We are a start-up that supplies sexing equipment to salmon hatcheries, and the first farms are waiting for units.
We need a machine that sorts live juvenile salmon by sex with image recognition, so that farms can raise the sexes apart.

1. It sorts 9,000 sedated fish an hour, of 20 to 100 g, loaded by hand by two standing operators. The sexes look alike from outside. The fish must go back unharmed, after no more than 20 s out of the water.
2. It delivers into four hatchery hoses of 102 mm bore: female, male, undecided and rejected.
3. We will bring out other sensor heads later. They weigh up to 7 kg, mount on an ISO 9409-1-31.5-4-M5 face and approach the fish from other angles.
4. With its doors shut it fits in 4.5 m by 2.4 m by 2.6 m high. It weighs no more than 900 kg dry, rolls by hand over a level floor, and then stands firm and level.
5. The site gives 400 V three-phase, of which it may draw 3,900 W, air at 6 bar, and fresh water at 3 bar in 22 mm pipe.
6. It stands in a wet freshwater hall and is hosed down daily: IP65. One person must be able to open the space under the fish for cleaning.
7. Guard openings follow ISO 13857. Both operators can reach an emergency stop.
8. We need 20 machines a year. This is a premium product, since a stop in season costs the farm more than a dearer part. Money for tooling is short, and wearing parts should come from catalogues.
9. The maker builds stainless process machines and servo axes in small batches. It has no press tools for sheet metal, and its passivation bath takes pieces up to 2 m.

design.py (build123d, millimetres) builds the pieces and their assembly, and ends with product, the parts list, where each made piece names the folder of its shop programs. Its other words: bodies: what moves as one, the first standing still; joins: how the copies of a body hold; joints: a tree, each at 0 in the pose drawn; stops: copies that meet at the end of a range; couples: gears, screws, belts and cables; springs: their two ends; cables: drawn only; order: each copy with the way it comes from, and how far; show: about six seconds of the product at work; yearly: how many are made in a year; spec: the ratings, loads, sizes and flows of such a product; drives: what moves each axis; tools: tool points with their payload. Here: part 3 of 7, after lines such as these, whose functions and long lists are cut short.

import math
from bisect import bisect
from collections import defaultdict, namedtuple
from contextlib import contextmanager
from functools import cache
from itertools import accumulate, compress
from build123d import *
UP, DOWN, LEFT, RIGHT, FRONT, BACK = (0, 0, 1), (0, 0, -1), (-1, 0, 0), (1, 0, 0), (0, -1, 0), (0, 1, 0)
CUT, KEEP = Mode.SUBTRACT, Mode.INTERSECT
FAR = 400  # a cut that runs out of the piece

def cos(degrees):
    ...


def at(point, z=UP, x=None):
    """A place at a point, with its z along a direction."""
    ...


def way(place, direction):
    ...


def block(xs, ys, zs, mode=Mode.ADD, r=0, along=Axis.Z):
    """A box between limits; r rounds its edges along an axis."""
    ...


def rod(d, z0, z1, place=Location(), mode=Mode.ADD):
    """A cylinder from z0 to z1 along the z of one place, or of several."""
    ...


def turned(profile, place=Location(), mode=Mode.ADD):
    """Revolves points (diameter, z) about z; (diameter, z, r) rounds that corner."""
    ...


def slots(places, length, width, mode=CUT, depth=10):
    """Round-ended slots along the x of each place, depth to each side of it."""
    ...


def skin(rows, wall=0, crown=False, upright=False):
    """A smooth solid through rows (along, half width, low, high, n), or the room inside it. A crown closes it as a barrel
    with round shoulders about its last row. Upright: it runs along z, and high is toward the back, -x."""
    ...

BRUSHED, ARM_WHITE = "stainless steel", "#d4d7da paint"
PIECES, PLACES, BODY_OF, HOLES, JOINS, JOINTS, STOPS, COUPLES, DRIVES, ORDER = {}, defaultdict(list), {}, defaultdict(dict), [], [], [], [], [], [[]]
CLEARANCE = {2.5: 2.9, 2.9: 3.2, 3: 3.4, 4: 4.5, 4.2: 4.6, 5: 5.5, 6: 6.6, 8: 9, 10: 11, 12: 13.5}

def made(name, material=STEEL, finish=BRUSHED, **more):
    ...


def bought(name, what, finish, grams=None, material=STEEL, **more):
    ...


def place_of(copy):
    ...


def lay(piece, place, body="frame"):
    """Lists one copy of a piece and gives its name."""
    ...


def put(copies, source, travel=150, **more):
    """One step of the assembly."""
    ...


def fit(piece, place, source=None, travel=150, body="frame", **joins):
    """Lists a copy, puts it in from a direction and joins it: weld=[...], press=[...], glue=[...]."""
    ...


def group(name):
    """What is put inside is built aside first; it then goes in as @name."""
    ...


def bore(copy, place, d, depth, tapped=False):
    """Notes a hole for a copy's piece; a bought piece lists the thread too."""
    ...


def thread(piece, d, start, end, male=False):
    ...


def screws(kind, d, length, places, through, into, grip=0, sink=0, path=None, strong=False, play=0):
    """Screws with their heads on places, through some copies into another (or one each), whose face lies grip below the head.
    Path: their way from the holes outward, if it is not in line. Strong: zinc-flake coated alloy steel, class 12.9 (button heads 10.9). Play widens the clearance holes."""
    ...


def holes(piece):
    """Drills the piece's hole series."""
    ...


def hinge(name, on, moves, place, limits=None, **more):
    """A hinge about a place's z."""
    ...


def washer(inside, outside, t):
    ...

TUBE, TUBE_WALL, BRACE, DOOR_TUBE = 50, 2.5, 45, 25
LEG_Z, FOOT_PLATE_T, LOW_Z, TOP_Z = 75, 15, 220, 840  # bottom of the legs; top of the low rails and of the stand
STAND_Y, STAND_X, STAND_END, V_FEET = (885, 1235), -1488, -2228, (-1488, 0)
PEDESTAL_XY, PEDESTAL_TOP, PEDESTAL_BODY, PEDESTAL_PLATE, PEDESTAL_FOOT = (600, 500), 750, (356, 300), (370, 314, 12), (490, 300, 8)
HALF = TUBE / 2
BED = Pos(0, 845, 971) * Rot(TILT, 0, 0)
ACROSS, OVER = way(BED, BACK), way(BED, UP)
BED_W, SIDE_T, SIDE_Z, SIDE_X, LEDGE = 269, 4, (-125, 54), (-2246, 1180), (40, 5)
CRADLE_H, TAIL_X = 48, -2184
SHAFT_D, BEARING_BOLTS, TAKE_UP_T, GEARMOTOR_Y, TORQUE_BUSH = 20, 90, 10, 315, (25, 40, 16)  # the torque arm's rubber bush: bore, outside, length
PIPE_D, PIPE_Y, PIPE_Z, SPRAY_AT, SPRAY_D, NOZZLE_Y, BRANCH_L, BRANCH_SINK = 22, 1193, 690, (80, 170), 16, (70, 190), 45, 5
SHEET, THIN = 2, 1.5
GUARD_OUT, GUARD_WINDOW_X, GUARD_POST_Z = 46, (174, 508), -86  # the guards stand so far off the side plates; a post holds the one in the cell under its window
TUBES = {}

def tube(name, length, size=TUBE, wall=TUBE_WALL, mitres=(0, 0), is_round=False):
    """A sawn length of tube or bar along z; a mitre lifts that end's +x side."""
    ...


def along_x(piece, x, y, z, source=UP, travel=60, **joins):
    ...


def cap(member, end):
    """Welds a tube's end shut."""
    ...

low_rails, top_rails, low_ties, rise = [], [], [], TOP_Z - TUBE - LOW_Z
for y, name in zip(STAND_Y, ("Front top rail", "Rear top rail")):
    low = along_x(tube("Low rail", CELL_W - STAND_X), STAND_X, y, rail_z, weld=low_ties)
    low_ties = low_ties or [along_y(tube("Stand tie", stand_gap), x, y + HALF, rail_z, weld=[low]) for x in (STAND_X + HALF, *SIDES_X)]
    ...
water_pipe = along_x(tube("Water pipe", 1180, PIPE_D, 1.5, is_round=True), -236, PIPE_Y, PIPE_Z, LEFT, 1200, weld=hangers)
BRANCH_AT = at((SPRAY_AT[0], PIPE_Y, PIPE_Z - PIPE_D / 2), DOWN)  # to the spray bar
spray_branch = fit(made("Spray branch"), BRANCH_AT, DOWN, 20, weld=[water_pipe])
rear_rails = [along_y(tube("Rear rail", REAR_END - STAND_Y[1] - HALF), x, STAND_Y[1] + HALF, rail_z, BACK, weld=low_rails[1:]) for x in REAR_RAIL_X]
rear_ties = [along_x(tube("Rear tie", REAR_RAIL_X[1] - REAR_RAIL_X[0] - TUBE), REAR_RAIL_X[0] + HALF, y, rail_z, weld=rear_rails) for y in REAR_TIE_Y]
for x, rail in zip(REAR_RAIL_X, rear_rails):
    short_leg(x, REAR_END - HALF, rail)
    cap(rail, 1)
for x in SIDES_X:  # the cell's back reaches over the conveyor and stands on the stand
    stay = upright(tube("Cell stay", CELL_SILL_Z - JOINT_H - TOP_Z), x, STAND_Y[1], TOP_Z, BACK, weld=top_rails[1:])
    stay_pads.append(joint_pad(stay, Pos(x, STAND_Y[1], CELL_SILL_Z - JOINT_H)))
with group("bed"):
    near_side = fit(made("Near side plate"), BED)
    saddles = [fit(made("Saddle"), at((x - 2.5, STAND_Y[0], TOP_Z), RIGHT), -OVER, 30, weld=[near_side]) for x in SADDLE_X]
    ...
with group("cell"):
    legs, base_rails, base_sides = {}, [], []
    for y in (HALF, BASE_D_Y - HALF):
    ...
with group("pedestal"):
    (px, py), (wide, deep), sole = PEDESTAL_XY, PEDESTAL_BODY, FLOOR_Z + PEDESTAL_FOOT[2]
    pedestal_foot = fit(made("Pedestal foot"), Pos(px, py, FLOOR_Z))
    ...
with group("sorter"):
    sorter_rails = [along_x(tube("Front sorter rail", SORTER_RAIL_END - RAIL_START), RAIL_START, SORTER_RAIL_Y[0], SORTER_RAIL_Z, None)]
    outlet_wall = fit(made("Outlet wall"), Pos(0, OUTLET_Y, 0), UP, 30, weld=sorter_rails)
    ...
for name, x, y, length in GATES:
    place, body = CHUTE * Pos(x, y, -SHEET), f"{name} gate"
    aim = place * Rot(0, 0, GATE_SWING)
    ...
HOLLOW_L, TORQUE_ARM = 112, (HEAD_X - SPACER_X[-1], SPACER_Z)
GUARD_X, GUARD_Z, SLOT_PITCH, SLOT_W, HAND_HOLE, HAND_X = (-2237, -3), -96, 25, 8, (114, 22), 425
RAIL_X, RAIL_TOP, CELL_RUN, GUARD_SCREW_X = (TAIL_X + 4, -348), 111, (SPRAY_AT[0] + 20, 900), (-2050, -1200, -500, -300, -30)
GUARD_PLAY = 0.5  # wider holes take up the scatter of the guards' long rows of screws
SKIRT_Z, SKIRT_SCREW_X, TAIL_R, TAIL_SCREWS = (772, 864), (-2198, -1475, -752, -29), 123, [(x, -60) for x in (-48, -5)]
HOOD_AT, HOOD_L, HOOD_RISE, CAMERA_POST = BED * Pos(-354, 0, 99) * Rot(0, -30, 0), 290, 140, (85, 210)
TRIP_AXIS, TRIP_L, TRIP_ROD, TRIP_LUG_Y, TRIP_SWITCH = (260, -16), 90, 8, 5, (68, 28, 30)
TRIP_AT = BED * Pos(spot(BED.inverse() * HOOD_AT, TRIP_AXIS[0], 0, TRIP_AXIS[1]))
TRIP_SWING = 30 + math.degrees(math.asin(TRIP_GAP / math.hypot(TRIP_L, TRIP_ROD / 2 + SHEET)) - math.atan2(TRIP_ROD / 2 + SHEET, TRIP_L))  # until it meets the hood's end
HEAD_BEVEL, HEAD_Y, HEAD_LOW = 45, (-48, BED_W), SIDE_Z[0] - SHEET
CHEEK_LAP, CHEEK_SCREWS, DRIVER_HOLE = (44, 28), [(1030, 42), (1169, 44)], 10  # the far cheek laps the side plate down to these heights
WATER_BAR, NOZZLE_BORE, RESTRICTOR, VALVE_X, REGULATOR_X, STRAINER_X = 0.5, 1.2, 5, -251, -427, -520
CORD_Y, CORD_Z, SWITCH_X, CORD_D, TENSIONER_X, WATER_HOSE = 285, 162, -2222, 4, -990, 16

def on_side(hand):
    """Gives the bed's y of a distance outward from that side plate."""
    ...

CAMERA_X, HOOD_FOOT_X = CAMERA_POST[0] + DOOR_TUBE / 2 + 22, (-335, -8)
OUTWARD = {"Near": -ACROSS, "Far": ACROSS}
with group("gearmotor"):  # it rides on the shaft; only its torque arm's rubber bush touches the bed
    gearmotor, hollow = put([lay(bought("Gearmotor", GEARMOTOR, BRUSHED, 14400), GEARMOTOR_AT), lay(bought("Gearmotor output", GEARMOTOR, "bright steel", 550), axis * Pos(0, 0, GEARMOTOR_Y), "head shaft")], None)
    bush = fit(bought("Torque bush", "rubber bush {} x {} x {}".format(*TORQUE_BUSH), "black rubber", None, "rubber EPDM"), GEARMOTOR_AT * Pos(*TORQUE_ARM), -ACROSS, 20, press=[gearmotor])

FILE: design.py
screws("Set screw", 5, 8, [place_of(hollow) * at((0, SHAFT_D / 2 + 8, HOLLOW_L - 6), BACK)], [], hollow)
DRIVES.append({"joint": "head shaft", "by": [gearmotor, hollow], "rated": 55, "peak": 100, "speed": 282, "brake": False})

guide_rails = [fit(made(f"{hand} guide rail"), BED, OVER, 70) for hand in OUTWARD]
with group("tail guard"):
    shell = fit(made("Tail guard"), BED * Pos(TAIL_X, 0, 0))
    for hand, y in (("Near", 0), ("Far", BED_W + SHEET)):
        fit(made("Tail cheek"), BED * at((TAIL_X, y, 0), FRONT), OUTWARD[hand], 20, weld=[shell])
    bracket = fit(made("Switch bracket"), BED * Pos(SWITCH_X, 0, 0), OVER, 20, weld=[shell])
    fit(made("Switch gusset"), BED * at((TAIL_X, CORD_Y - 44, 0), FRONT), -ACROSS, 20, weld=[shell, bracket])
put("@tail guard", LEFT, 280)
for hand, side in zip(OUTWARD, sides):
    screws("Button screw", 4, 6, [BED * at((TAIL_X + x, on_side(hand)(SHEET), z), FRONT if hand == "Near" else BACK) for x, z in TAIL_SCREWS], [], side, SHEET)
CORD_SWITCH, SWITCH_AT = "rope pull emergency stop switch, 2 NC, 24 V, IP67, with reset knob", BED * Pos(SWITCH_X + 52, CORD_Y, CORD_Z)
switch, *_ = put([lay(bought(name, CORD_SWITCH, finish, grams, "zinc"), SWITCH_AT) for name, finish, grams in (("Cord switch", "#69727c paint", 220), ("Cord switch head", "red plastic", 50), ("Cord switch eye", BRUSHED, 25))], ACROSS, 80)
screws("Button screw", 4, 10, [SWITCH_AT * Pos(x, y, 22) for x in (8, 62) for y in (-12, 12)], [bracket], switch, 3)

with group("hood"):
    hood = fit(made("Hood"), HOOD_AT)
    hood_sides = {hand: fit(made(f"{hand} hood side"), BED, OUTWARD[hand], 20, weld=[hood]) for hand in OUTWARD}
    tunnel = fit(made("Hood tunnel"), BED, RIGHT, 50, weld=hood_sides.values())
    hood_end = fit(made("Hood end"), HOOD_AT * at((HOOD_L - SHEET, BED_W / 2, HOOD_RISE - BED_W / 2), RIGHT), way(HOOD_AT, RIGHT), 20, weld=[hood, *hood_sides.values(), tunnel])
    trip_lug = fit(made("Trip lug"), TRIP_AT * at((0, TRIP_LUG_Y + 3, 0), FRONT), way(HOOD_AT, LEFT), 20, weld=[hood_end])
    TRIP_SWITCH_AT = HOOD_AT * at((TRIP_AXIS[0], BED_W, TRIP_AXIS[1]), BACK)
    bore(hood_sides["Far"], TRIP_SWITCH_AT, TRIP_ROD + 1, SHEET)
    trip_rod = fit(tube("Trip rod", BED_W + TRIP_SWITCH[2] + 10 - SHEET - 1, TRIP_ROD, 0, is_round=True), TRIP_AT * at((0, SHEET + 1, 0), BACK), ACROSS, BED_W + 10, "trip flap")
    trip_flap = fit(made("Trip flap"), TRIP_AT * at((TRIP_ROD / 2, 0, 0), RIGHT), -OVER, 110, "trip flap", weld=[trip_rod])
    post = fit(tube("Camera post", CAMERA_POST[1], DOOR_TUBE), HOOD_AT * Pos(CAMERA_POST[0], BED_W / 2, HOOD_RISE), way(HOOD_AT, UP), 20, weld=[hood])
    cap(post, 1)
    for x in (CAMERA_POST[0] - DOOR_TUBE / 2, CAMERA_POST[0] + DOOR_TUBE / 2 - 3):
        fit(made("Hood rib"), HOOD_AT * at((x, BED_W / 2, HOOD_RISE - BED_W / 2), RIGHT), way(HOOD_AT, DOWN), 40, weld=[hood])
    CAMERA_AT = HOOD_AT * Pos(CAMERA_X, BED_W / 2, HOOD_RISE)
    camera = fit(bought("Camera", "machine vision camera in a sealed housing, 24 V 6 W, gigabit Ethernet", "#9a9c9e paint", 650, "aluminium"), CAMERA_AT, way(HOOD_AT, RIGHT), 30)
    heads = [CAMERA_AT * at((-22 - TUBE_WALL, 0, z), LEFT) for z in (55, 125)]
    screws("Cap screw", 5, 12, heads, [], camera, TUBE_WALL, path=[way(HOOD_AT, LEFT) * 40])
    for head in heads:
        bore(post, head * at((0, 0, -TUBE_WALL), DOWN), CLEARANCE[5], 2 * TUBE_WALL)
        bore(post, head * Pos(0, 0, DOOR_TUBE - TUBE_WALL), 9.5, 2 * TUBE_WALL)  # the heads pass one wall and clamp the other
    for side, y, out in zip(hood_sides.values(), (SHEET, BED_W - SHEET), (BACK, FRONT)):
        place = HOOD_AT * at((162, y, -39), out)
        lamp = fit(bought("Line lamp", "sealed LED line lamp, 24 V 5 W, flicker-free", "white plastic", 70, "aluminium"), place, way(place, UP), 30)
        screws("Button screw", 4, 10, [place * at((x, 0, -SHEET), DOWN) for x in (-45, 45)], [side], lamp, SHEET)
    TRIP_SWITCH_IS = "safety hinge switch with a hollow shaft of 8, 2 NC, 24 V, opens at 4 degrees, IP67"
    trip_switch, hub = put([lay(bought("Trip switch", TRIP_SWITCH_IS, "black plastic", 90, "PA6"), TRIP_SWITCH_AT), lay(bought("Trip switch hub", TRIP_SWITCH_IS, BRUSHED), TRIP_SWITCH_AT, "trip flap")], ACROSS, 50)
    screws("Button screw", 4, 10, [TRIP_SWITCH_AT * at((x, 0, -SHEET), DOWN) for x in (-24, -46)], [hood_sides["Far"]], trip_switch, SHEET, path=[-ACROSS * 40, -OVER * 200])
    screws("Set screw", 5, 8, [TRIP_SWITCH_AT * at((TRIP_ROD / 2 + 8, 0, TRIP_SWITCH[2] + 5), RIGHT)], [], hub)
put("@hood", None, path=[OVER * 62, [-400, 0, 0]])
hinge("trip flap", "frame", "trip flap", TRIP_AT * at((0, BED_W / 2, 0), FRONT), (0, TRIP_SWING), holds_by="hand")
STOPS += [{"joint": "trip flap", "at": 0, "between": [trip_flap, trip_lug]}, {"joint": "trip flap", "at": TRIP_SWING, "between": [trip_flap, hood_end]}]
for hand, ledge, rail in zip(OUTWARD, ledges, guide_rails):
    y = on_side(hand)(22)
    guard = fit(made(f"{hand} slotted guard"), BED, OUTWARD[hand], 45)
    for under, xs in ((rail, GUARD_SCREW_X[:3]), (hood_sides[hand], GUARD_SCREW_X[3:])):
        screws("Button screw", 5, 12, [BED * Pos(x, y, SIDE_Z[1] + 2 * SHEET) for x in xs], [guard, under], ledge, 2 * SHEET, play=GUARD_PLAY)
    inside = put(lay(made("Cell guard"), BED), None, path=[OVER * 160, (-30, 0, 0), (0, -800, 0)]) if hand == "Near" else fit(made("Cell guide rail"), BED, (0, 1, 0.6), 45)
    screws("Button screw", 5, 8, [BED * Pos(x, y + (4 if hand == "Far" else -6), SIDE_Z[1] + SHEET) for x in (160, 520, 840)], [inside], ledge, SHEET)
screws("Button screw", 6, 12, [place_of(guard_post) * Pos(0, 0, GUARD_OUT)], ["Cell guard-1"], guard_post, SHEET)
skirt = fit(made("Skirt"), at((sum(GUARD_X) / 2, STAND_Y[0] - HALF, sum(SKIRT_Z) / 2), FRONT), FRONT, 20)
screws("Hexagon bolt", 6, 20, [at((x, STAND_Y[0] - HALF - SHEET, TOP_Z - HALF), FRONT) for x in SKIRT_SCREW_X], [skirt], top_rails[0], SHEET)
with group("head cover"):
    head_cover = fit(made("Head cover"), BED)
    fit(made("Near head cheek"), BED * at((0, HEAD_Y[0], 0), FRONT), -ACROSS, 20, weld=[head_cover])
    far_cheek = fit(made("Far head cheek"), BED, ACROSS, 20, weld=[head_cover])
put("@head cover", OVER, 320)
for post in cover_posts:
    screws("Button screw", 6, 12, [place_of(post) * Pos(0, 0, TUBES["Cover post"].length + SHEET)], [head_cover], post, SHEET)
screws("Button screw", 4, 6, [BED * at((x, BED_W + SHEET, z), BACK) for x, z in CHEEK_SCREWS], [far_cheek], far_side_plate, SHEET)

PIPE_END, SPRAY_END = place_of(water_pipe) * Pos(0, 0, TUBES["Water pipe"].length), place_of(spray_bar) * Rot(180, 0, 0)
BRANCH_END, FLUSH_END = BRANCH_AT * Pos(0, 0, BRANCH_L), place_of(flush_stub) * Pos(0, 0, TUBES["Flush stub"].length)
fit(bought("Pipe coupling", f"press coupling, {PIPE_D} mm pipe to {WATER_HOSE} mm hose with its ferrule and a restrictor of {RESTRICTOR}, stainless", BRUSHED), PIPE_END, RIGHT, 20, crimp=[water_pipe])
for end, pipe in ((SPRAY_END, spray_bar), (BRANCH_END, spray_branch), (FLUSH_END, flush_stub)):
    fit(bought("Spray coupling", f"press coupling, {SPRAY_D} mm pipe to {WATER_HOSE} mm hose with its ferrule, stainless", BRUSHED), end, way(end, UP), 20, crimp=[pipe])
thread(bought("Spray nozzle", f"flat fan nozzle M6, 110 degrees, 0.5 l/min at {WATER_BAR} bar, stainless", BRUSHED), 6, (0, 0, 0), (0, 0, -5), True)
NOZZLES = [BED * at((SPRAY_AT[0], y, SPRAY_AT[1] - SPRAY_D / 2), DOWN) for y in NOZZLE_Y]
put([lay("Spray nozzle", place) for place in NOZZLES], -OVER, 10)
for place in NOZZLES:
    bore(spray_bar, place, 6, 5, True)
valve = fit(bought("Water valve", "direct-acting solenoid water valve DN15, 24 V 8 W, 22 mm press ends", BRUSHED, 520), at((VALVE_X, PIPE_Y, PIPE_Z), RIGHT), LEFT, 30, crimp=[water_pipe])
pipe = along_x(tube("Middle pipe", VALVE_X - REGULATOR_X - 29, PIPE_D, 1.5, is_round=True), REGULATOR_X + 14, PIPE_Y, PIPE_Z, LEFT, 30, crimp=[valve])
regulator = fit(bought("Water regulator", f"water pressure regulator DN15, stainless, set to {WATER_BAR} bar, 22 mm press ends", BRUSHED), at((REGULATOR_X, PIPE_Y, PIPE_Z), RIGHT), LEFT, 30, crimp=[pipe])
pipe = along_x(tube("Inlet pipe", REGULATOR_X - STRAINER_X - 28, PIPE_D, 1.5, is_round=True), STRAINER_X + 14, PIPE_Y, PIPE_Z, LEFT, 30, crimp=[regulator])
strainer = fit(bought("Strainer", "Y strainer DN15, 22 mm press ends", "brass", 190, "brass"), at((STRAINER_X, PIPE_Y, PIPE_Z), RIGHT), LEFT, 30, crimp=[pipe])
inlet_pipe = along_x("Inlet pipe", STRAINER_X - 14 - TUBES["Inlet pipe"].length, PIPE_Y, PIPE_Z, LEFT, 30, crimp=[strainer])

# ---------------------------------------------------------------- arm: sizes

SHOULDER_Z, UPPER_LENGTH, ELBOW_OFFSET, FORE_LENGTH, FLANGE_X = 399, 350, 42, 351, 82
POSE = {"swing": 42, "shoulder": -14, "elbow": 39, "roll": 0, "bend": 65, "flange": 42}
LIMITS = {"swing": (-170, 170), "shoulder": (-100, 135), "elbow": (-200, 70), "roll": (-270, 270), "bend": (-130, 130), "flange": (-400, 400)}
BASE_AT = Pos(*PEDESTAL_XY, PEDESTAL_TOP) * Rot(0, 0, 90)  # each link: x forward, y to its left
SWING_AT = BASE_AT * Rot(0, 0, POSE["swing"])
LOWER_AT = SWING_AT * Pos(0, 0, SHOULDER_Z) * Rot(0, POSE["shoulder"], 0)
ELBOW_AT = LOWER_AT * Pos(0, 0, UPPER_LENGTH) * Rot(0, POSE["elbow"], 0)
FORE_AT = ELBOW_AT * Pos(0, 0, ELBOW_OFFSET) * Rot(POSE["roll"], 0, 0)
WRIST_AT = FORE_AT * Pos(FORE_LENGTH, 0, 0) * Rot(0, POSE["bend"], 0)
FLANGE_AT = WRIST_AT * at((FLANGE_X, 0, 0), RIGHT) * Rot(0, 0, POSE["flange"])
ALONG_X, ALONG_Y = at((0, 0, 0), RIGHT), at((0, 0, 0), BACK)

# Strain wave units with their own crossed roller bearing
Reducer = namedtuple("Reducer", "od ft pcd n m body depth out_z in_z bore shaft out_d out_pcd out_n out_m in_d in_pcd in_m")
REDUCER = {"Large": Reducer(147, 11, 132, 12, 5, 115, 32.5, 25, -39.5, 36, 44, 97, 72, 12, 5, 54, 45, 4),
           "Medium": Reducer(115, 9, 102, 12, 4, 90, 27.5, 21, -33.5, 29, 35, 76, 57, 12, 4, 42, 35.5, 3),
           "Roll": Reducer(84, 7, 74, 12, 3, 64, 28.5, 20, -35.5, 19, 24, 54, 40, 12, 3, 32, 25.5, 3),
           "Bend": Reducer(66, 5, 58, 8, 3, 50, 5, 18, -8, 8, 14, 40, 28, 6, 3, 24, 17, 3),
           "Flange": Reducer(64, 5, 57.5, 8, 3, 46, 10, 9, -14, 8, 15, 36, 14, 6, 3, 16, 0, 0)}
# Motor cartridges of axes 1 to 3: frameless motor, rear bearing, brake and resolver in a turned can. Sizes
Motor = namedtuple("Motor", "od stack coil gap_d seat bearing brake brake_pcd brake_m hollow")
MOTOR = {"Large": Motor(100, 15, 6, 76, 62, (35, 47, 7), 74, 64, 4, 30), "Medium": Motor(85, 13, 5.5, 63, 51, (25, 37, 7), 56, 48, 3, 20)}
CAN_FLANGE, CAN_WALL, CAN_FLOOR, ROTOR_SEAT, COIL_ROOM, AIR_GAP, BRAKE_T, RESOLVER_T, BOND = 5, 3, 9, 20, 24.5, 0.6, 12, 6, 0.04
# The reducer locates the rotor. The rear bearing is pressed on the shaft, and its outer ring floats in the can against a wave spring.
WAVE_SPRING, RING_SLIDE = (1, 2.5, 0.3, 2.5), 0.02  # fitted and free height, thickness, width; play of the ring in its seat
RIM, TAIL_FLAT, DISC_PLAY = 1.5, 0.75, 0.1  # rims centre the brake on the can and the resolver on the brake; two flats on the shaft drive the floating disc
Plug = namedtuple("Plug", "what finish spigot body")  # no two kinds mate; body: long, wide, high
PLUG, PLUG_DEPTH = {"Motor plug": Plug("keyed motor socket with its latching plug, 6 poles, 630 V 16 A", "black plastic", 7, (16, 8, 10)),
                    "Resolver plug": Plug("keyed signal socket with its latching plug, 6 poles, 50 V 1 A", "light grey plastic", 5, (8, 6, 8))}, 8
SERVO_PLUGS = {name: at((-20, y, -38), LEFT, UP) for name, y in (("Motor plug", -5), ("Resolver plug", 5))}
SUPPORT = {"Large": (100, 116, 8), "Medium": (80, 100, 10), "Bend": (40, 52, 7)}  # bearing on the trunnion opposite each reducer
# A face seal in a groove round each support bearing, and round the bend reducer, shuts the gap in the fork. Its lip runs on a stainless ring that is bonded to the cheek
FORK_SEAL = {"Large": (122, 6, 4), "Medium": (106, 6, 4), "Bend": (57, 4, 3)}  # groove: inside, wide, deep
WEAR_RING, WEAR_RING_T, FORK_LIP_PRESS = {"Large": (120, 142), "Medium": (104, 122), "Bend": (61.5, 70)}, 0.5, 0.4
FLANGE_COVER, FLANGE_SEAL = (67, 14, 8.5), (40, 47, 4)  # cover of the last reducer: across, high, seat of its screws; its shaft seal: shaft, seat, width
TRUNNION = {"Large": (104, 10, 124, 114, 6, 4), "Medium": (84, 10, 102, 93, 6, 4), "Bend": (43, 5, 60, 52, 4, 3)}  # seat, cheek wall, flange, circle, screws, thread
SERVO_W, SERVO_L, SERVO_CORNER, SERVO_PILOT, SERVO_PCD, SERVO_SHAFT, SERVO_SHAFT_L, SERVO_FLAT = 40, 80, 50, 30, 38, 8, 20, 3.5
BELT_PITCH, BELT_LINE, BELT_BACK = 3, 0.38, 1.2  # HTD 3M
ROLL_TEETH, SERVO_TEETH, ROLL_BELT, ROLL_CENTRES, ROLL_SLACK, BEND_BELT, BEND_CENTRES = 40, 30, 9, 38.7, 1.5, 6, 114
STOCK, SIDE_GAP, LEAD_IN = 2.5, 2, 0.5  # machining stock on castings; gap between links; chamfers
PILOT_PLAY, RING_PRESS, LIP_PRESS = 0.1, 0.02, 0.8  # spigots; bearing rings; face seals
PILOT_H, RING_FLOAT = 0.8, 0.5  # depth of the recess that centres an output; a trunnion's shoulder stays so far off its bearing
CABLE_TUBE = {"Swing": (28, 11, 26, 24, 130), "Roll": (18, 8, 17, 15.5, 78)}  # tubes that keep the leads off the hollow shafts: seat, its length, outside, bore, length
COMB, COMB_SLOT, COMB_SCREWS = (66, 10, 34), (48, 27, 9), 59  # harness clamp: long, wide, high; its slot's length, height and width

FOOT_W, FOOT_T, FOOT_BOLTS, BASE_H, BASE_WALL, BASE_D = 210, 18, 170, 218, 7, (208, 242)
REAR_X, REAR_W, REAR_Z, PLATE_T = -130, 138, (12, 214), 5  # boss of the connector plate
GUIDE_PIN, GUIDE_PINS, FOOT_WASHER = (6, 16), [(85, -55), (-85, 55)], (13, 24, 2.5)  # two pins locate the foot
GUIDE_HOLE, GUIDE_SLOT = (GUIDE_PIN[0] + 0.02, GUIDE_PIN[1] / 2 + 2), 8  # across, deep; the second pin's is a slot that points at the first
GUIDE_SLOT_AT = at(GUIDE_PINS[1], UP, Vector(GUIDE_PINS[0]) - Vector(GUIDE_PINS[1]))
STOP_R, STOP_TOP, STOP_W = (123, 130), 234, (20, 15)  # lugs on base and swing end axis 1 at 172 degrees each way
GAUGE_PAD, GAUGE_SCREWS = (36, 14), 18  # calibration seats, each closed by two screws
SWING_GAUGE, LOWER_GAUGE = at((0, 124, 244), BACK), at((-74, 0, 168), LEFT)
SWING_FACE = 221
SWING_ROWS = ((SWING_FACE - 0.8, 121, -121, 121, 2), (246, 121, -120, 120, 2), (266, 120, -104, 104, 2.3), (292, 121, -82, 82, 3.2), (335, 124, -79, 79, 4.2), (SHOULDER_Z, 125, -83, 83, 4.5))
SWING_FORK, SWING_DECK, SWING_SEAM, SWING_SILL, SWING_WALL, HATCH_D = 60, 257, 98, 266, 6, 90
SWING_SCREWS = [(side * x, z) for side in (1, -1) for x, z in ((48, 447), (68, 385), (57, 290))]
SWING_PAD, SWING_POST, SWING_WEB = 132, 9, 16  # pad in each cheek; the covers' screw posts; a web ties each post on the pad to the wall and feeds its head
LOWER_BARREL, LOWER_FORK, LOWER_CROTCH, LOWER_SEAM, LOWER_SILL, LOWER_WALL = 158, 62, 180, 96, 200, 6
LOWER_ROWS = ((15, 51, -55, 70, 4), (62, 52, -38, 73, 4), (100, 54, -16, 73, 4), (135, 76, -14, 72, 4), (175, 104, -16, 71, 4.3), (215, 117, -28, 70, 4.6), (285, 122, -56, 69, 5), (UPPER_LENGTH, 122, -68, 68, 5))
LOWER_SCREWS = [(-40, 390), (40, 390), (-57, 320), (50, 312), (-55, 222), (15, 222)]
PAD_X, PAD_W, PAD_Z, PAD_WINDOW = -75, 88, (32, 152), ((-33, 33), (80, 140))  # seat of the board's cover
PAD_SCREWS = [(y, z) for y in (-38, 38) for z in (46, 144)]
ELBOW_BARREL, ELBOW_SEAM, ELBOW_NOSE, ROLL_FACE, ROLL_MOTOR_X, ELBOW_WALL = 132, 5, 135, 137, 60, 5
ELBOW_ROWS = ((-74, 38, 14, 112, 4), (-68, 45, 2, 120, 4.5), (-50, 49, -10, 122, 4.5), (0, 52, -18, 117, 4), (50, 54, -18, 111, 3.4), (95, 53, -13, 103, 2.4), (ELBOW_NOSE + 4, 52, -10, 94, 2))
ELBOW_SCREWS = [(-31, 103), (31, 103)]
HOSE_PAD, HOSE_D = ((14, 56), (-44, 12), 117), 32  # seat of the dress hose's clamp
FORE_ROWS = ((ROLL_FACE - 0.8, 52, -52, 52, 2), (160, 54, -51, 51, 2.3), (190, 59, -49, 49, 3.2), (237, 65, -47, 47, 4.4), (300, 64, -44, 44, 4.6), (FORE_LENGTH, 64, -43, 43, 4.6))
FORE_FORK, FORE_CROTCH, FORE_SEAM, FORE_SILL, FORE_WALL, FORE_PORT = 34, 268, 46, 188, 4.5, 48
FORE_SCREWS = [(x, side * z) for side in (1, -1) for x, z in ((204, 33), (312, 35))]
FORE_PAD, USER_LEAD_X = ((200, 250), (-20, 20), 50), 214  # seat of the plate under which the user's signal lead ends
WRIST_BARREL, WRIST_HALF, WRIST_NOSE, WRIST_NOSE_D, WRIST_TAIL, WRIST_ROOM, BEND_FACE = 70, 33, 58, 65, -48, 22, 26
WRIST_BORE_L, WRIST_FLAT = 25, REDUCER["Bend"].out_pcd + 8  # the nose's bore runs past the servo's flange; milled flat under the output screws
COVER_WALL, SEAM, MOTOR_PLATE_T, MOTOR_EARS = 3, 0.4, 3, 30  # covers and plates sit on a bead of sealant that fills their seams; it isn't drawn
TOOL_FLANGE, FLANGE_BORE = (40, 12, 31.5), (20, 9)  # ISO 9409-1-31.5-4-M5: pilot, thickness, bolt circle; its H7 centring bore, 6 of which lie above the screws
BOARD = (60, 50, 1.6, 50, 40, 8)  # long, wide, thick, holes apart both ways, height of its posts
BOARD_PLUGS = [(x, y) for y in (13, -13) for x in (-21, -7, 7, 21)]
BATTERY, BATTERY_AT = (55, 30, 16), at((-10, LOWER_FORK + 8, 258), BACK)  # in the lower arm's left cheek

# Where each reducer's seat lies on its link.
SWING_DRIVE = Pos(0, 0, SWING_FACE - REDUCER["Large"].out_z)
SHOULDER_DRIVE = at((0, SWING_FORK - REDUCER["Large"].out_z, 0), BACK)
ELBOW_DRIVE = at((0, LOWER_FORK - REDUCER["Medium"].out_z, 0), BACK)
ROLL_DRIVE = at((ROLL_FACE - REDUCER["Roll"].out_z, 0, ELBOW_OFFSET), RIGHT)
BEND_DRIVE = at((FORE_LENGTH, BEND_FACE + REDUCER["Bend"].out_z, 0), FRONT)
FLANGE_DRIVE = at((FLANGE_X - TOOL_FLANGE[1] - REDUCER["Flange"].out_z, 0, 0), RIGHT)
BEND_WALL = FORE_FORK + TRUNNION["Bend"][1]

# What the mill cuts from each casting. Seat: a round one, with its floor at place and open toward the place's z; through: its depth if it has no floor.
# Land: a flat face at place, between limits along the place's x and y; closed: the limit that is a wall.
Seat = namedtuple("Seat", "place d through", defaults=(0,))
Land = namedtuple("Land", "place xs ys closed", defaults=(None,))
Groove = namedtuple("Groove", "place d wide deep")  # a ring in the face at place, outward from d


def cartridge_seats(place, size):
    r = REDUCER[size]
    return [Seat(place * Pos(0, 0, -CAN_FLANGE), r.od + 2), Seat(place * Pos(0, 0, -CAN_FLANGE), r.body + 2 * CAN_WALL, 22)]


def support_seats(size, half):
    _, outside, width = SUPPORT[size]
    return [Seat(at((0, width - half, 0), FRONT), outside - RING_PRESS), Groove(at((0, -half, 0), FRONT), *FORK_SEAL[size])]


def trunnion_seats(size, x, z, fork):
    seat, wall, flange = TRUNNION[size][:3]
    return [Seat(at((x, -fork - wall, z), FRONT), flange + 1), Seat(at((x, -fork - wall, z), FRONT), seat, wall + STOCK + 1)]


def cover_lands(seam, xs, zs, closed):
    """The faces that both side covers sit on; the place's x runs along the link."""
    return [Land(at((0, side * seam, 0), (0, side, 0), UP if closed == "z" else RIGHT), zs if closed == "z" else xs, (-110, 110), "low x") for side in (1, -1)]


MACHINED = {
    "Arm base": [Land(at((0, 0, 0), DOWN), (-135, 115), (-115, 115)), Land(at((REAR_X, 0, 0), LEFT, UP), (0, STOP_TOP + 2), (-75, 75)), *cartridge_seats(SWING_DRIVE, "Large")],
    "Swing": [Land(at((0, 0, SWING_ROWS[0][0]), DOWN), (-125, 125), (-125, 125)), Seat(at((0, 0, SWING_FACE), DOWN), REDUCER["Large"].out_d), Seat(at((0, 0, SWING_FACE + 11)), HATCH_D - 4),
              Seat(at((0, 0, SWING_FACE), DOWN), CABLE_TUBE["Swing"][0], 11 + 2 * STOCK),
              *cover_lands(SWING_SEAM, None, (SWING_SILL, 490), "z"), Seat(at((0, SWING_FORK + 10, SHOULDER_Z), BACK), 88), *trunnion_seats("Large", 0, SHOULDER_Z, SWING_FORK)],
    "Lower arm": [*cartridge_seats(SHOULDER_DRIVE, "Large"), *support_seats("Large", SWING_FORK - SIDE_GAP), *cover_lands(LOWER_SEAM, None, (LOWER_SILL, 425), "z"),
                  Land(at((PAD_X, 0, 0), LEFT, UP), (PAD_Z[0] - 4, PAD_Z[1] + 4), (-PAD_W / 2 - 4, PAD_W / 2 + 4), "low x"),
                  Seat(at((0, LOWER_FORK + 10, UPPER_LENGTH), BACK), 70), *trunnion_seats("Medium", 0, UPPER_LENGTH, LOWER_FORK)],
    "Elbow housing": [*cartridge_seats(ELBOW_DRIVE, "Medium"), *support_seats("Medium", LOWER_FORK - SIDE_GAP), Land(at((ELBOW_NOSE, 0, ELBOW_OFFSET), RIGHT), (-62, 62), (-62, 62)),
                      Seat(ROLL_DRIVE, REDUCER["Roll"].od + 2), Seat(ROLL_DRIVE, REDUCER["Roll"].body, 18), Land(Pos(0, 0, HOSE_PAD[2]), *HOSE_PAD[:2])],
    "Forearm": [Land(at((ROLL_FACE - 0.8, 0, 0), LEFT), (-60, 60), (-60, 60)), Seat(at((ROLL_FACE, 0, 0), LEFT), REDUCER["Roll"].out_d), *cover_lands(FORE_SEAM, (FORE_SILL, 402), None, "x"),
                Seat(at((FORE_LENGTH, BEND_WALL, 0), BACK), REDUCER["Bend"].od + 1), Seat(at((FORE_LENGTH, BEND_WALL, 0), BACK), REDUCER["Bend"].body, 6 + STOCK), *trunnion_seats("Bend", FORE_LENGTH, 0, FORE_FORK)],
    "Wrist housing": [Land(at((WRIST_NOSE, 0, 0), RIGHT), (-36, 36), (-36, 36)), Seat(at((WRIST_NOSE - WRIST_BORE_L, 0, 0), RIGHT), REDUCER["Flange"].body + 5),
                      *(Land(at((0, side * WRIST_HALF, 0), (0, side, 0)), (-36, 36), (-36, 36)) for side in (1, -1)), Seat(at((0, WRIST_ROOM, 0), FRONT), WRIST_FLAT),
                      Seat(at((0, BEND_FACE + PILOT_H, 0), BACK), REDUCER["Bend"].body + 2), Seat(at((0, BEND_FACE, 0), BACK), REDUCER["Bend"].out_d),
                      Groove(at((0, WRIST_HALF, 0), BACK), *FORK_SEAL["Bend"]), *support_seats("Bend", WRIST_HALF)]}
SEAT_REACH = 34  # how far a seat is open above its floor
# The pad inside each fork, on which a reducer's output sits and its seal runs. It is cut through the opposite trunnion's bore, in the same set-up.
Cheek = namedtuple("Cheek", "place land pilot relief")
DRIVE_CHEEK = {"Swing": Cheek(at((0, SWING_FORK, SHOULDER_Z), FRONT), 154, REDUCER["Large"].out_d, 60), "Lower arm": Cheek(at((0, LOWER_FORK, UPPER_LENGTH), FRONT), 122, REDUCER["Medium"].out_d, 46)}
# The land inside a cheek that carries a wear ring. It is faced from behind, through the cheek's own bore
RingLand = namedtuple("RingLand", "place d bore")
RING_LANDS = {"Swing": [RingLand(at((0, -SWING_FORK, SHOULDER_Z), BACK), WEAR_RING["Large"][1] + 4, TRUNNION["Large"][0])],
              "Lower arm": [RingLand(at((0, -LOWER_FORK, UPPER_LENGTH), BACK), WEAR_RING["Medium"][1] + 4, TRUNNION["Medium"][0])],
              "Forearm": [RingLand(at((FORE_LENGTH, -side * FORE_FORK, 0), (0, side, 0)), WEAR_RING["Bend"][1] + 4, d) for side, d in ((1, TRUNNION["Bend"][0]), (-1, REDUCER["Bend"].body))]}


def machine(piece, stock=0):
    """Cuts a casting's lands and seats; with stock, what the foundry leaves for them."""
    for cut in MACHINED[piece]:
        if isinstance(cut, Land):
            (x0, x1), (y0, y1) = cut.xs, cut.ys
            add(cut.place * Solid.make_box(x1 - x0, y1 - y0, 60, Plane((x0, y0, stock))), mode=CUT)
        elif isinstance(cut, Groove):
            if not stock:
                turned([(cut.d, 0), (cut.d, -cut.deep), (cut.d + 2 * cut.wide, -cut.deep), (cut.d + 2 * cut.wide, 0)], cut.place, CUT)
        elif cut.through:
            rod(cut.d - 2 * stock, -cut.through, 2 * STOCK, cut.place, CUT)
        else:
            rod(cut.d - 2 * stock, stock, SEAT_REACH, cut.place, CUT)
    if piece in DRIVE_CHEEK and not stock:
        place, land, pilot, _ = DRIVE_CHEEK[piece]
        turned([(0, 0), (pilot, 0), (pilot, PILOT_H), (land + 2, PILOT_H), (land + 2, 2 * STOCK), (0, 2 * STOCK)], place, CUT)
    for land in () if stock else RING_LANDS.get(piece, ()):
        rod(land.d, 0, 2 * STOCK, land.place, CUT)


def ring_pads(piece):
    """As cast: the stock on the wear rings' lands."""
    for land in RING_LANDS[piece]:
        rod(land.d - 2, -1, STOCK, land.place)


def cheek_pad(piece):
    """As cast, with a hollow in its middle for the cutter to start in."""
    place, land, _, relief = DRIVE_CHEEK[piece]
    rod(land, -1, PILOT_H + STOCK, place)
    rod(relief, -1.5, 2 * STOCK, place, CUT)


def gauge_pad(place):
    slots([place * Pos(0, 0, -3)], *GAUGE_PAD, Mode.ADD, 3)


def finished(piece, casting):
    with BuildPart() as link:
        add(casting)
        machine(piece)
        holes(piece)
    return link.part


def across(points):
    """Places on the link's middle plane, z toward its left."""
    return [at((x, 0, z), BACK) for x, z in points]


# ---------------------------------------------------------------- arm: castings and covers

def barrel_room(size, drive, barrel, half):
    """The core of a barrel: room round the motor can, between the reducer's ring and the lip behind the support bearing."""
    _, outside, width = SUPPORT[size]
    rod(barrel - 16, width + 3 - half, drive.position.Y - CAN_FLANGE - 15, ALONG_Y)
    rod(outside - 7, -half - 1, 0, ALONG_Y)

@cache
def arm_base_casting():
    low, high = BASE_D
    with BuildPart() as room:
        deck = SWING_DRIVE.position.Z - CAN_FLANGE
        turned([(0, -9), (low - 4 * BASE_WALL, -9), (low - 4 * BASE_WALL, FOOT_T - 8), (low - 2 * BASE_WALL, FOOT_T + 6), (high - 2 * BASE_WALL - 1, BASE_H - 10, 6), (164, BASE_H - 10, 4), (164, deck - 18, 4), (0, deck - 18)])
        for inner, top in ((-88, REAR_Z[1] - 16), (-60, deck - 30)):  # window behind the connector plate
            block((REAR_X - 9, inner), (14 - REAR_W / 2, REAR_W / 2 - 14), (REAR_Z[0] + 14, top), r=14, along=Axis.X)
    with BuildPart() as base:
        turned([(0, 4), (low - 2, 4), (high, BASE_H - 14), (high, BASE_H), (0, BASE_H)])
        block((-FOOT_W / 2, FOOT_W / 2), (-FOOT_W / 2, FOOT_W / 2), (-STOCK, FOOT_T), r=18)
        block((REAR_X - STOCK, -60), (-REAR_W / 2, REAR_W / 2), REAR_Z, r=18, along=Axis.X)
        block((REAR_X - STOCK, -STOP_R[0]), (-STOP_W[0] / 2, STOP_W[0] / 2), (REAR_Z[1] - 1, STOP_TOP))
        add(room.part, mode=CUT)
        machine("Arm base", STOCK)
    return base.part


def make_arm_base():
    with BuildPart() as base:
        add(finished("Arm base", arm_base_casting()))
        slots([GUIDE_SLOT_AT], GUIDE_SLOT, GUIDE_HOLE[0], depth=GUIDE_HOLE[1])
    return base.part


def fork_slot(half, start, r, upright, mode=CUT):
    if upright:
        block((-FAR, FAR), (-half, half), (start, start + FAR), mode, r, Axis.X)
    else:
        block((start, start + FAR), (-half, half), (-FAR, FAR), mode, r, Axis.Z)


@cache
def swing_casting():
    with BuildPart() as room:
        add(skin(SWING_ROWS, SWING_WALL, True, True))
        block((-FAR, FAR), (-FAR, FAR), (0, SWING_FACE + 8), CUT)
        fork_slot(SWING_FORK + 8, SWING_DECK - SWING_WALL, 22, True)
        rod(HATCH_D + 14, 0, SWING_FACE + 11 + STOCK, mode=CUT)  # pad under the output screws
        rod(SWING_PAD, -SWING_FORK - 10 - STOCK, SWING_FORK + 10 + STOCK, across([(0, SHOULDER_Z)]), CUT)
        on_pad = [(x, z) for x, z in SWING_SCREWS if z > SHOULDER_Z - SWING_PAD / 2]
        rod(SWING_POST, -FAR, FAR, across(point for point in SWING_SCREWS if point not in on_pad), CUT)
        slots([at((x, 0, z), BACK, (x, 0, z - SHOULDER_Z)) * Pos(SWING_WEB / 2, 0, 0) for x, z in on_pad], SWING_POST + SWING_WEB, SWING_POST, CUT, FAR)
    with BuildPart() as swing:
        add(skin(SWING_ROWS, 0, True, True))
        rod(2 * SWING_ROWS[0][1] - 6, SWING_ROWS[0][0] - STOCK, SWING_FACE + 3)
        block((STOP_R[0] - 6, STOP_R[1]), (-STOP_W[1] / 2, STOP_W[1] / 2), (SWING_FACE + 1, STOP_TOP))
        gauge_pad(SWING_GAUGE)
        block((-81.5, -74), (SWING_FORK + 2, SWING_FORK + 18), (340, 364), r=3, along=Axis.X)  # seat for the shoulder's gauge
        add(room.part, mode=CUT)
        fork_slot(SWING_FORK, SWING_DECK, 16, True)
        cheek_pad("Swing")
        ring_pads("Swing")
        rod(HATCH_D, SWING_FACE + 16, SWING_DECK + 5, mode=CUT)
        rod(HATCH_D + 10, SWING_DECK, SWING_DECK + 5, mode=CUT)
        machine("Swing", STOCK)
    return swing.part


def make_swing():
    return finished("Swing", swing_casting())


def side_cover(rows, upright, seam, sill, points, boss, side):
    """A cover cut from its link's skin, with a boss round each screw."""
    with BuildPart() as room:
        add(skin(rows, COVER_WALL, True, upright))
        rod(boss, -FAR, FAR, across(points), CUT)
    with BuildPart() as cover:
        add(skin(rows, 0, True, upright))
        add(room.part, mode=CUT)
        along, wide, ys = (sill + SEAM, 2 * FAR), (-FAR, FAR), (side * seam, side * FAR)
        block(*((wide, ys, along) if upright else (along, ys, wide)), KEEP)
    return cover.part


def make_swing_cover():
    with BuildPart() as cover:
        add(side_cover(SWING_ROWS, True, SWING_SEAM, SWING_SILL, SWING_SCREWS, 11, 1))
        holes("Swing cover")
    return cover.part


def make_swing_cap():  # closes the hatch over the output screws
    with BuildPart() as cap:
        turned([(0, 9), (HATCH_D - 30, 9), (HATCH_D - 5, 1), (HATCH_D - 5, -5), (HATCH_D - 0.2, -5), (HATCH_D - 0.2, 0), (HATCH_D + 8, 0), (HATCH_D + 8, 3), (HATCH_D - 26, 12), (0, 12)])
        holes("Swing cap")
    return cap.part


@cache
def lower_arm_casting(wall=LOWER_WALL):
    half = SWING_FORK - SIDE_GAP
    with BuildPart() as room:
        add(skin(LOWER_ROWS, wall, True, True))
        rod(LOWER_BARREL - 2, SHOULDER_DRIVE.position.Y - CAN_FLANGE - 15, FAR, ALONG_Y, CUT)
        fork_slot(LOWER_FORK + 8, LOWER_CROTCH - LOWER_WALL, 22, True)
        rod(108, -LOWER_FORK - 10 - STOCK, LOWER_FORK + 10 + STOCK, across([(0, UPPER_LENGTH)]), CUT)
        rod(9, -FAR, FAR, across(LOWER_SCREWS), CUT)
        rod(11, 0, 14, [at((PAD_X, y, z), RIGHT) for y, z in PAD_SCREWS], CUT)
        barrel_room("Large", SHOULDER_DRIVE, LOWER_BARREL, half)
        block((PAD_X - 9, PAD_X + 22), *PAD_WINDOW, r=6, along=Axis.X)
    with BuildPart() as arm:
        add(skin(LOWER_ROWS, 0, True, True))
        rod(LOWER_BARREL, -half, half, ALONG_Y)
        block((PAD_X - STOCK, PAD_X + 20), (-PAD_W / 2, PAD_W / 2), PAD_Z, r=10, along=Axis.X)
        gauge_pad(LOWER_GAUGE)
        add(room.part, mode=CUT)
        fork_slot(LOWER_FORK, LOWER_CROTCH, 16, True)
        cheek_pad("Lower arm")
        ring_pads("Lower arm")
        machine("Lower arm", STOCK)
    return arm.part


def make_lower_arm():
    return finished("Lower arm", lower_arm_casting())


def lower_arm_cover(piece, side):
    with BuildPart() as cover:
        add(side_cover(LOWER_ROWS, True, LOWER_SEAM, LOWER_SILL, LOWER_SCREWS, 11, side))
        holes(piece)
    return cover.part


def make_lower_arm_left_cover():
    return lower_arm_cover("Lower arm left cover", 1)


def make_lower_arm_right_cover():
    return lower_arm_cover("Lower arm right cover", -1)


def board_posts():
    return [(y, sum(PAD_WINDOW[1]) / 2 + z) for y in (-BOARD[3] / 2, BOARD[3] / 2) for z in (-BOARD[4] / 2, BOARD[4] / 2)]


def make_board_cover():
    with BuildPart() as cover:
        block((-4, 0), (0.5 - PAD_W / 2, PAD_W / 2 - 0.5), (PAD_Z[0] + 0.5, PAD_Z[1] - 0.5), r=10, along=Axis.X)
        chamfer(cover.faces().sort_by(Axis.X)[0].edges(), 1.5)
        rod(7, 0, BOARD[5], [at((0, y, z), RIGHT) for y, z in board_posts()])
        holes("Board cover")
    return cover.part


def make_measuring_board():
    with BuildPart() as board:
        block((-BOARD[0] / 2, BOARD[0] / 2), (-BOARD[1] / 2, BOARD[1] / 2), (0, BOARD[2]))
        holes("Measuring board")
    return board.part


def roll_motor_bosses():
    return [at((ROLL_MOTOR_X + MOTOR_PLATE_T, side * MOTOR_EARS, ELBOW_OFFSET + ROLL_CENTRES), RIGHT) for side in (1, -1)]


@cache
def elbow_housing_casting():
    half = LOWER_FORK - SIDE_GAP
    with BuildPart() as room:
        add(skin(ELBOW_ROWS, ELBOW_WALL))
        block((ROLL_DRIVE.position.X - 16, FAR), (-FAR, FAR), (-FAR, FAR), CUT)
        block((-FAR, -35), (-FAR, FAR), (-FAR, FAR), CUT)
        rod(ELBOW_BARREL + 1, ELBOW_DRIVE.position.Y - CAN_FLANGE - 15, FAR, ALONG_Y, CUT)
        rod(ELBOW_BARREL + 1, -FAR, -40, ALONG_Y, CUT)
        rod(11, 0, 50, roll_motor_bosses(), CUT)
        rod(9, -5, 16, [at((ELBOW_SEAM, y, z), RIGHT) for y, z in ELBOW_SCREWS], CUT)
        barrel_room("Medium", ELBOW_DRIVE, ELBOW_BARREL, half)
    with BuildPart() as housing:
        add(skin(ELBOW_ROWS))
        block((-FAR, ELBOW_SEAM), (-FAR, FAR), (-FAR, FAR), CUT)
        rod(ELBOW_BARREL, -half, half, ALONG_Y)
        block(*HOSE_PAD[:2], (90, HOSE_PAD[2] + STOCK), r=6)
        add(room.part, mode=CUT)
        machine("Elbow housing", STOCK)
    return housing.part


def make_elbow_housing():
    return finished("Elbow housing", elbow_housing_casting())


def make_elbow_cover():
    with BuildPart() as room:
        add(skin(ELBOW_ROWS, COVER_WALL))
        block((-FAR, ELBOW_ROWS[0][0] + COVER_WALL + 1), (-FAR, FAR), (-FAR, FAR), CUT)
        rod(11, -FAR, FAR, [at((0, y, z), RIGHT) for y, z in ELBOW_SCREWS], CUT)
    with BuildPart() as cover:
        add(skin(ELBOW_ROWS))
        add(room.part, mode=CUT)
        block((ELBOW_SEAM, FAR), (-FAR, FAR), (-FAR, FAR), CUT)
        rod(ELBOW_BARREL + 2 * SEAM, -FAR, FAR, ALONG_Y, CUT)
        holes("Elbow cover")
    return cover.part


@cache
def forearm_casting(wall=FORE_WALL):
    motor_x = FORE_LENGTH - BEND_CENTRES
    with BuildPart() as room:
        add(skin(FORE_ROWS, wall, True))
        block((0, ROLL_FACE + 8), (-FAR, FAR), (-FAR, FAR), CUT)
        fork_slot(BEND_WALL, FORE_CROTCH - FORE_WALL, 10, False)
        rod(82, -BEND_WALL - STOCK, BEND_WALL + STOCK, across([(FORE_LENGTH, 0)]), CUT)
        block((FORE_SILL + 8, FORE_CROTCH + 12), (BEND_WALL - 8, BEND_WALL), (-FAR, FAR), CUT)  # wall of the bend motor
        rod(8, FORE_SEAM - 14, FAR, across(FORE_SCREWS), CUT)
        rod(8, -FAR, 14 - FORE_SEAM, across(FORE_SCREWS), CUT)
        block((motor_x - 24, motor_x + 24), (20, FORE_SEAM - 3), (-22, 22), r=5, along=Axis.Y)
    with BuildPart() as forearm:
        add(skin(FORE_ROWS, 0, True))
        rod(2 * FORE_ROWS[0][1] - 6, ROLL_FACE - 0.8 - STOCK, ROLL_FACE + 3, ALONG_X)
        block(*FORE_PAD[:2], (43, FORE_PAD[2]), r=6)
        add(room.part, mode=CUT)
        fork_slot(FORE_FORK, FORE_CROTCH, 6, False)
        ring_pads("Forearm")
        rod(FORE_PORT, FORE_CROTCH - 9, FORE_CROTCH + 1, ALONG_X, CUT)  # a driver reaches the output screws here
        machine("Forearm", STOCK)
    return forearm.part


def make_forearm():
    return finished("Forearm", forearm_casting())


def make_forearm_cover():
    with BuildPart() as cover:
        add(side_cover(FORE_ROWS, False, FORE_SEAM, FORE_SILL, FORE_SCREWS, 9, 1))
        holes("Forearm cover")
    return cover.part


def make_forearm_plug():
    with BuildPart() as plug:
        turned([(0, -1), (FORE_PORT - 4, -1), (FORE_PORT - 4, -4), (FORE_PORT + 0.8, -4), (FORE_PORT + 0.8, 0), (FORE_PORT + 5, 0), (FORE_PORT + 4, 1.5), (0, 1.5)])
    return plug.part


def make_forearm_plate():
    with BuildPart() as plate:
        block((-24, 24), (-19, 19), (0, 3), r=5)
        holes("Forearm plate")
    return plate.part


@cache
def wrist_housing_casting():
    with BuildPart() as wrist:
        rod(WRIST_BARREL, -WRIST_HALF - STOCK, WRIST_HALF + STOCK, ALONG_Y)
        turned([(0, 0), (WRIST_NOSE_D - 6, 0), (WRIST_NOSE_D, 36), (WRIST_NOSE_D, WRIST_NOSE + STOCK), (0, WRIST_NOSE + STOCK)], ALONG_X)
        block((WRIST_TAIL, 0), (-WRIST_ROOM - 4, WRIST_ROOM + 4), (-WRIST_ROOM - 4, WRIST_ROOM + 4), r=13, along=Axis.X)
        block((WRIST_TAIL + 4, WRIST_NOSE - WRIST_BORE_L + 3), (-WRIST_ROOM, WRIST_ROOM), (-WRIST_ROOM, WRIST_ROOM), CUT, 14, Axis.X)
        rod(SUPPORT["Bend"][1] - 7, -WRIST_HALF - STOCK - 1, 0, ALONG_Y, CUT)
        rod(WRIST_FLAT - 2, WRIST_ROOM - STOCK, WRIST_ROOM + 1, ALONG_Y)  # stock on the flat under the output screws
        machine("Wrist housing", STOCK)
    return wrist.part


def make_wrist_housing():
    return finished("Wrist housing", wrist_housing_casting())


# ---------------------------------------------------------------- arm: drives (all of their insides

def make_reducer_housing(size):
    r = REDUCER[size]
    with BuildPart() as case:
        turned([(r.shaft + 0.9, -r.depth), (r.body - 1.6, -r.depth), (r.body, 0.8 - r.depth), (r.body, 0), (r.od, 0), (r.od, r.ft), (r.body, r.ft), (r.body, r.out_z - 1.8), (r.body - 1.6, r.out_z - 1), (r.out_d + 0.9, r.out_z - 1), (r.out_d + 0.9, 2), (r.shaft + 0.9, 2)])
        holes(f"{size} reducer housing")
    return case.part


def make_reducer_output(size):
    r = REDUCER[size]
    with BuildPart() as disc:
        hollow = 0 if size == "Flange" else r.shaft + 0.9
        turned([(hollow, 2.3), (r.out_d, 2.3), (r.out_d, r.out_z - 0.3), (r.out_d - 0.6, r.out_z), (hollow, r.out_z)])
        holes(f"{size} reducer output")
    return disc.part


def make_reducer_input(size):
    r, end = REDUCER[size], 1.9 if size == "Flange" else REDUCER[size].out_z - 1
    with BuildPart() as shaft:
        turned([(r.bore, r.in_z), (r.in_d, r.in_z), (r.in_d, -r.depth - 0.4), (r.shaft, -r.depth - 0.4), (r.shaft, end), (r.bore, end)])
        if size == "Flange":  # takes the motor's flatted shaft
            block((SERVO_FLAT, r.bore / 2 + 1), (-3, 3), (r.in_z, 0))
        holes(f"{size} reducer input")
    return shaft.part


def can_floor(size):
    return REDUCER[size].in_z - COIL_ROOM


def spring_seat(size):
    return can_floor(size) - MOTOR[size].bearing[2] - WAVE_SPRING[0]


def make_wave_spring(size):
    """A ring of four waves, drawn a little into the lip and the ring that it presses."""
    (fitted, _, t, wide), outside = WAVE_SPRING, MOTOR[size].bearing[1] - 0.5
    r, low, high = (outside - wide) / 2, -0.2, fitted + 0.2 - t
    waves = [(-outside, high), (-r, high), (-r * cos(45), low), (0, high), (r * cos(45), low), (r, high), (outside, high)]
    with BuildPart() as spring:
        with BuildSketch(Plane.XZ):
            with BuildLine():
                for lift in (0, t):
                    for (x0, z0), (x1, z1) in zip(waves, waves[1:]):
                        Bezier((x0, z0 + lift), ((x0 + x1) / 2, z0 + lift), ((x0 + x1) / 2, z1 + lift), (x1, z1 + lift))
                for x in (-outside, outside):
                    Line((x, high), (x, high + t))
            make_face()
        extrude(amount=outside, both=True)
        rod(outside, -1, fitted + 1, mode=KEEP)
        rod(outside - 2 * wide, -1, fitted + 1, mode=CUT)
    return spring.part


def motor_can_profile(size):
    r, m, floor = REDUCER[size], MOTOR[size], can_floor(size)
    sleeve, stack_end, back, seat = r.body + 2 * CAN_WALL - PILOT_PLAY, r.in_z - 2 - m.stack, floor - CAN_FLOOR, m.bearing[1] + RING_SLIDE
    return [(r.od, 0), (r.od, -CAN_FLANGE), (sleeve, -CAN_FLANGE), (sleeve, -r.depth - 2), (m.od + 7, -r.depth - 9), (m.od + 7, back + 1), (m.od + 5, back),
            (m.brake + 2 * RIM, back), (m.brake + 2 * RIM, back - 2), (m.brake + BOND + 1, back - 2), (m.brake + BOND, back - 1.5), (m.brake + BOND, back),
            (m.bearing[1] - 4, back), (m.bearing[1] - 4, spring_seat(size)), (seat, spring_seat(size)), (seat, floor - LEAD_IN), (seat + 2 * LEAD_IN, floor), (m.od - 3, floor), (m.od - 3, stack_end),
            (m.od + BOND, stack_end), (m.od + BOND, -r.depth - 1), (r.body, -r.depth - 1), (r.body, -LEAD_IN), (r.body + 2 * LEAD_IN, 0)]


def make_motor_can(size):
    with BuildPart() as can:
        turned(motor_can_profile(size))
        holes(f"{size} motor can")
    return can.part


def lead_hole(size):
    m = MOTOR[size]
    return Pos(0, -(m.brake + m.od) / 4 + 0.5, 0)


def rotor_shaft_profile(size):
    r, m, floor = REDUCER[size], MOTOR[size], can_floor(size)
    tail, end, seat_end = m.bearing[0], floor - CAN_FLOOR - BRAKE_T - RESOLVER_T, r.in_z - ROTOR_SEAT
    return [(m.hollow, r.in_z), (r.in_d, r.in_z), (r.in_d, r.in_z + 3 - LEAD_IN), (r.in_d + 2 * LEAD_IN, r.in_z + 3), (m.seat + 4, r.in_z + 3), (m.seat + 4, r.in_z), (m.seat - BOND, r.in_z), (m.seat - BOND, seat_end + LEAD_IN),
            (m.seat - 1, seat_end), (tail + 2, seat_end), (tail + 2, floor), (tail + 0.01, floor), (tail + 0.01, end + LEAD_IN), (tail - 1, end), (m.hollow, end)]


def tail_flats(size, play, z0, z1):
    """Cuts the two flats of a rotor shaft's tail, or of the hole that fits it."""
    flat_x = (MOTOR[size].bearing[0] + play) / 2 - TAIL_FLAT
    for side in (1, -1):
        block((side * flat_x, side * (flat_x + 3)), (-20, 20), (z0, z1), CUT)


def tail_hole(size, play, depth):
    with BuildPart() as tail:
        rod(MOTOR[size].bearing[0] + play, -depth, 0)
        tail_flats(size, play, -depth, 0)
    add(tail.part, mode=CUT)


def make_rotor_shaft(size):
    back = can_floor(size) - CAN_FLOOR
    with BuildPart() as shaft:
        turned(rotor_shaft_profile(size))
        tail_flats(size, 0, back - BRAKE_T - RESOLVER_T, back)
        holes(f"{size} rotor shaft")
    return shaft.part


def make_stator(size):
    m, top = MOTOR[size], REDUCER[size].in_z - 2
    with BuildPart() as stack:
        rod(m.od, top - m.stack, top)
        rod(m.gap_d, top - m.stack, top, mode=CUT)
        with Locations((0, 0, top - m.stack / 2)), PolarLocations(m.gap_d / 2, 18):
            Box(2.4, 1.2, m.stack, mode=CUT)  # slot mouths
    return stack.part


def make_windings(size):
    m, top = MOTOR[size], REDUCER[size].in_z - 2
    with BuildPart() as coils:
        for z, out in ((top, m.coil), (top - m.stack, -m.coil)):
            turned([(m.gap_d + 2.6, z), (m.od - 5, z), (m.od - 5, z + 0.7 * out), (m.od - 8, z + out), (m.gap_d + 6, z + out), (m.gap_d + 2.6, z + 0.7 * out)])
    return coils.part


def make_rotor(size):
    m, top = MOTOR[size], REDUCER[size].in_z
    with BuildPart() as rotor:
        rod(m.gap_d - 2 * AIR_GAP, top - m.stack - 4, top)
        rod(m.seat, top - m.stack - 4, top, mode=CUT)
        with Locations((0, 0, top - m.stack / 2 - 2)), PolarLocations(m.gap_d / 2, 20):
            Box(6, 0.5, m.stack + 4, mode=CUT)  # between the magnets
    return rotor.part


def make_brake_body(size):
    m = MOTOR[size]
    hub, disc = m.bearing[0] + 7, m.brake_pcd - m.brake_m - 3
    with BuildPart() as brake:
        turned([(hub, 0), (m.brake, 0), (m.brake, -BRAKE_T - RIM), (m.brake - 2 * RIM + BOND, -BRAKE_T - RIM), (m.brake - 2 * RIM + BOND, -BRAKE_T), (hub, -BRAKE_T), (hub, -4.1), (disc, -4.1), (disc, -1.9), (hub, -1.9)])
        holes(f"{size} brake body")
    return brake.part


def make_brake_disc(size):
    m = MOTOR[size]
    hub, disc = m.bearing[0] + 6, m.brake_pcd - m.brake_m - 4
    with BuildPart() as rotor:
        turned([(0, -0.5), (hub, -0.5), (hub, -2), (disc, -2), (disc, -4), (hub, -4), (hub, 0.5 - BRAKE_T), (0, 0.5 - BRAKE_T)])
        tail_hole(size, DISC_PLAY, BRAKE_T)
    return rotor.part


def make_resolver_stator(size):
    with BuildPart() as stator:
        rod(MOTOR[size].brake - 2 * RIM, -RESOLVER_T, 0)
        rod(MOTOR[size].bearing[0] + 9, -RESOLVER_T, 0, mode=CUT)
        holes(f"{size} resolver stator")
    return stator.part


def make_resolver_rotor(size):
    with BuildPart() as rotor:
        rod(MOTOR[size].bearing[0] + 8, -RESOLVER_T, 0)
        tail_hole(size, BOND, RESOLVER_T)
    return rotor.part


def make_face_seal(size):
    mouth = REDUCER[size].od + 2
    with BuildPart() as seal:
        turned([(mouth + 0.4, -7), (mouth + 0.4, -2.5), (mouth - 4, -2.5), (mouth - 1, LIP_PRESS), (mouth - 3, LIP_PRESS), (mouth - 8, -3), (mouth - 8, -7)])
    return seal.part


def fork_gap(size):
    return FORE_FORK - WRIST_HALF if size == "Bend" else SIDE_GAP


def make_fork_seal(size):
    """z = 0 is the barrel's face."""
    (inside, wide, deep), lip = FORK_SEAL[size], fork_gap(size) - WEAR_RING_T + FORK_LIP_PRESS
    outside = inside + 2 * wide
    with BuildPart() as seal:
        turned([(inside, -deep), (outside + 0.4, -deep), (outside + 0.4, -deep / 2), (inside + wide, -deep / 2), (outside - 0.5, lip), (outside - 0.5 - wide / 2, lip), (inside, -deep / 2)])
    return seal.part


def make_wear_ring(size):
    return washer(*WEAR_RING[size], WEAR_RING_T)


def flange_cover_profile():
    """z = 0 is the reducer's seat. Its skirt passes the reducer's flange and the motor cup's, and ends in a sealed seam at the wrist."""
    r, (outside, high, _), (shaft, seat, _), skirt = REDUCER["Flange"], FLANGE_COVER, FLANGE_SEAL, WRIST_NOSE + SEAM - FLANGE_DRIVE.position.X
    return [(outside, skirt), (outside, high - LEAD_IN), (outside - 1, high), (shaft + 2, high), (shaft + 2, high - 1), (seat, high - 1), (seat, r.ft + LEAD_IN), (seat + 1, r.ft), (r.od + PILOT_PLAY, r.ft), (r.od + PILOT_PLAY, skirt)]


def make_flange_cover():
    with BuildPart() as cover:
        turned(flange_cover_profile())
        holes("Flange cover")
    return cover.part


def make_flange_seal():
    shaft, seat, width = FLANGE_SEAL
    with BuildPart() as seal:
        turned([(seat + 0.3, 0), (seat + 0.3, width), (shaft + 1.5, width), (shaft - 0.6, width / 2), (shaft + 1.5, width / 4), (seat - 2, width / 2), (seat - 2, 0)])
    return seal.part


def trunnion_profile(size):
    """Hollow stub axle of a cheek; z = 0 under its flange. It slides into its bearing, and retaining compound fixes the ring where the reducer has put it."""
    (seat, wall, flange, *_), (inside, _, width) = TRUNNION[size], SUPPORT[size]
    shoulder = wall + fork_gap(size)
    hollow, top = inside - (6 if size == "Bend" else 8), 3 if size == "Bend" else 4
    return [(hollow + 3, top), (flange, top), (flange, 0), (seat - PILOT_PLAY, 0), (seat - PILOT_PLAY, RING_FLOAT - shoulder), (inside - BOND, RING_FLOAT - shoulder), (inside - BOND, LEAD_IN - shoulder - width), (inside - 1, -shoulder - width), (hollow, -shoulder - width), (hollow, top - 1.5)]


def make_trunnion(size):
    with BuildPart() as trunnion:
        turned(trunnion_profile(size))
        holes(f"{size} trunnion")
    return trunnion.part
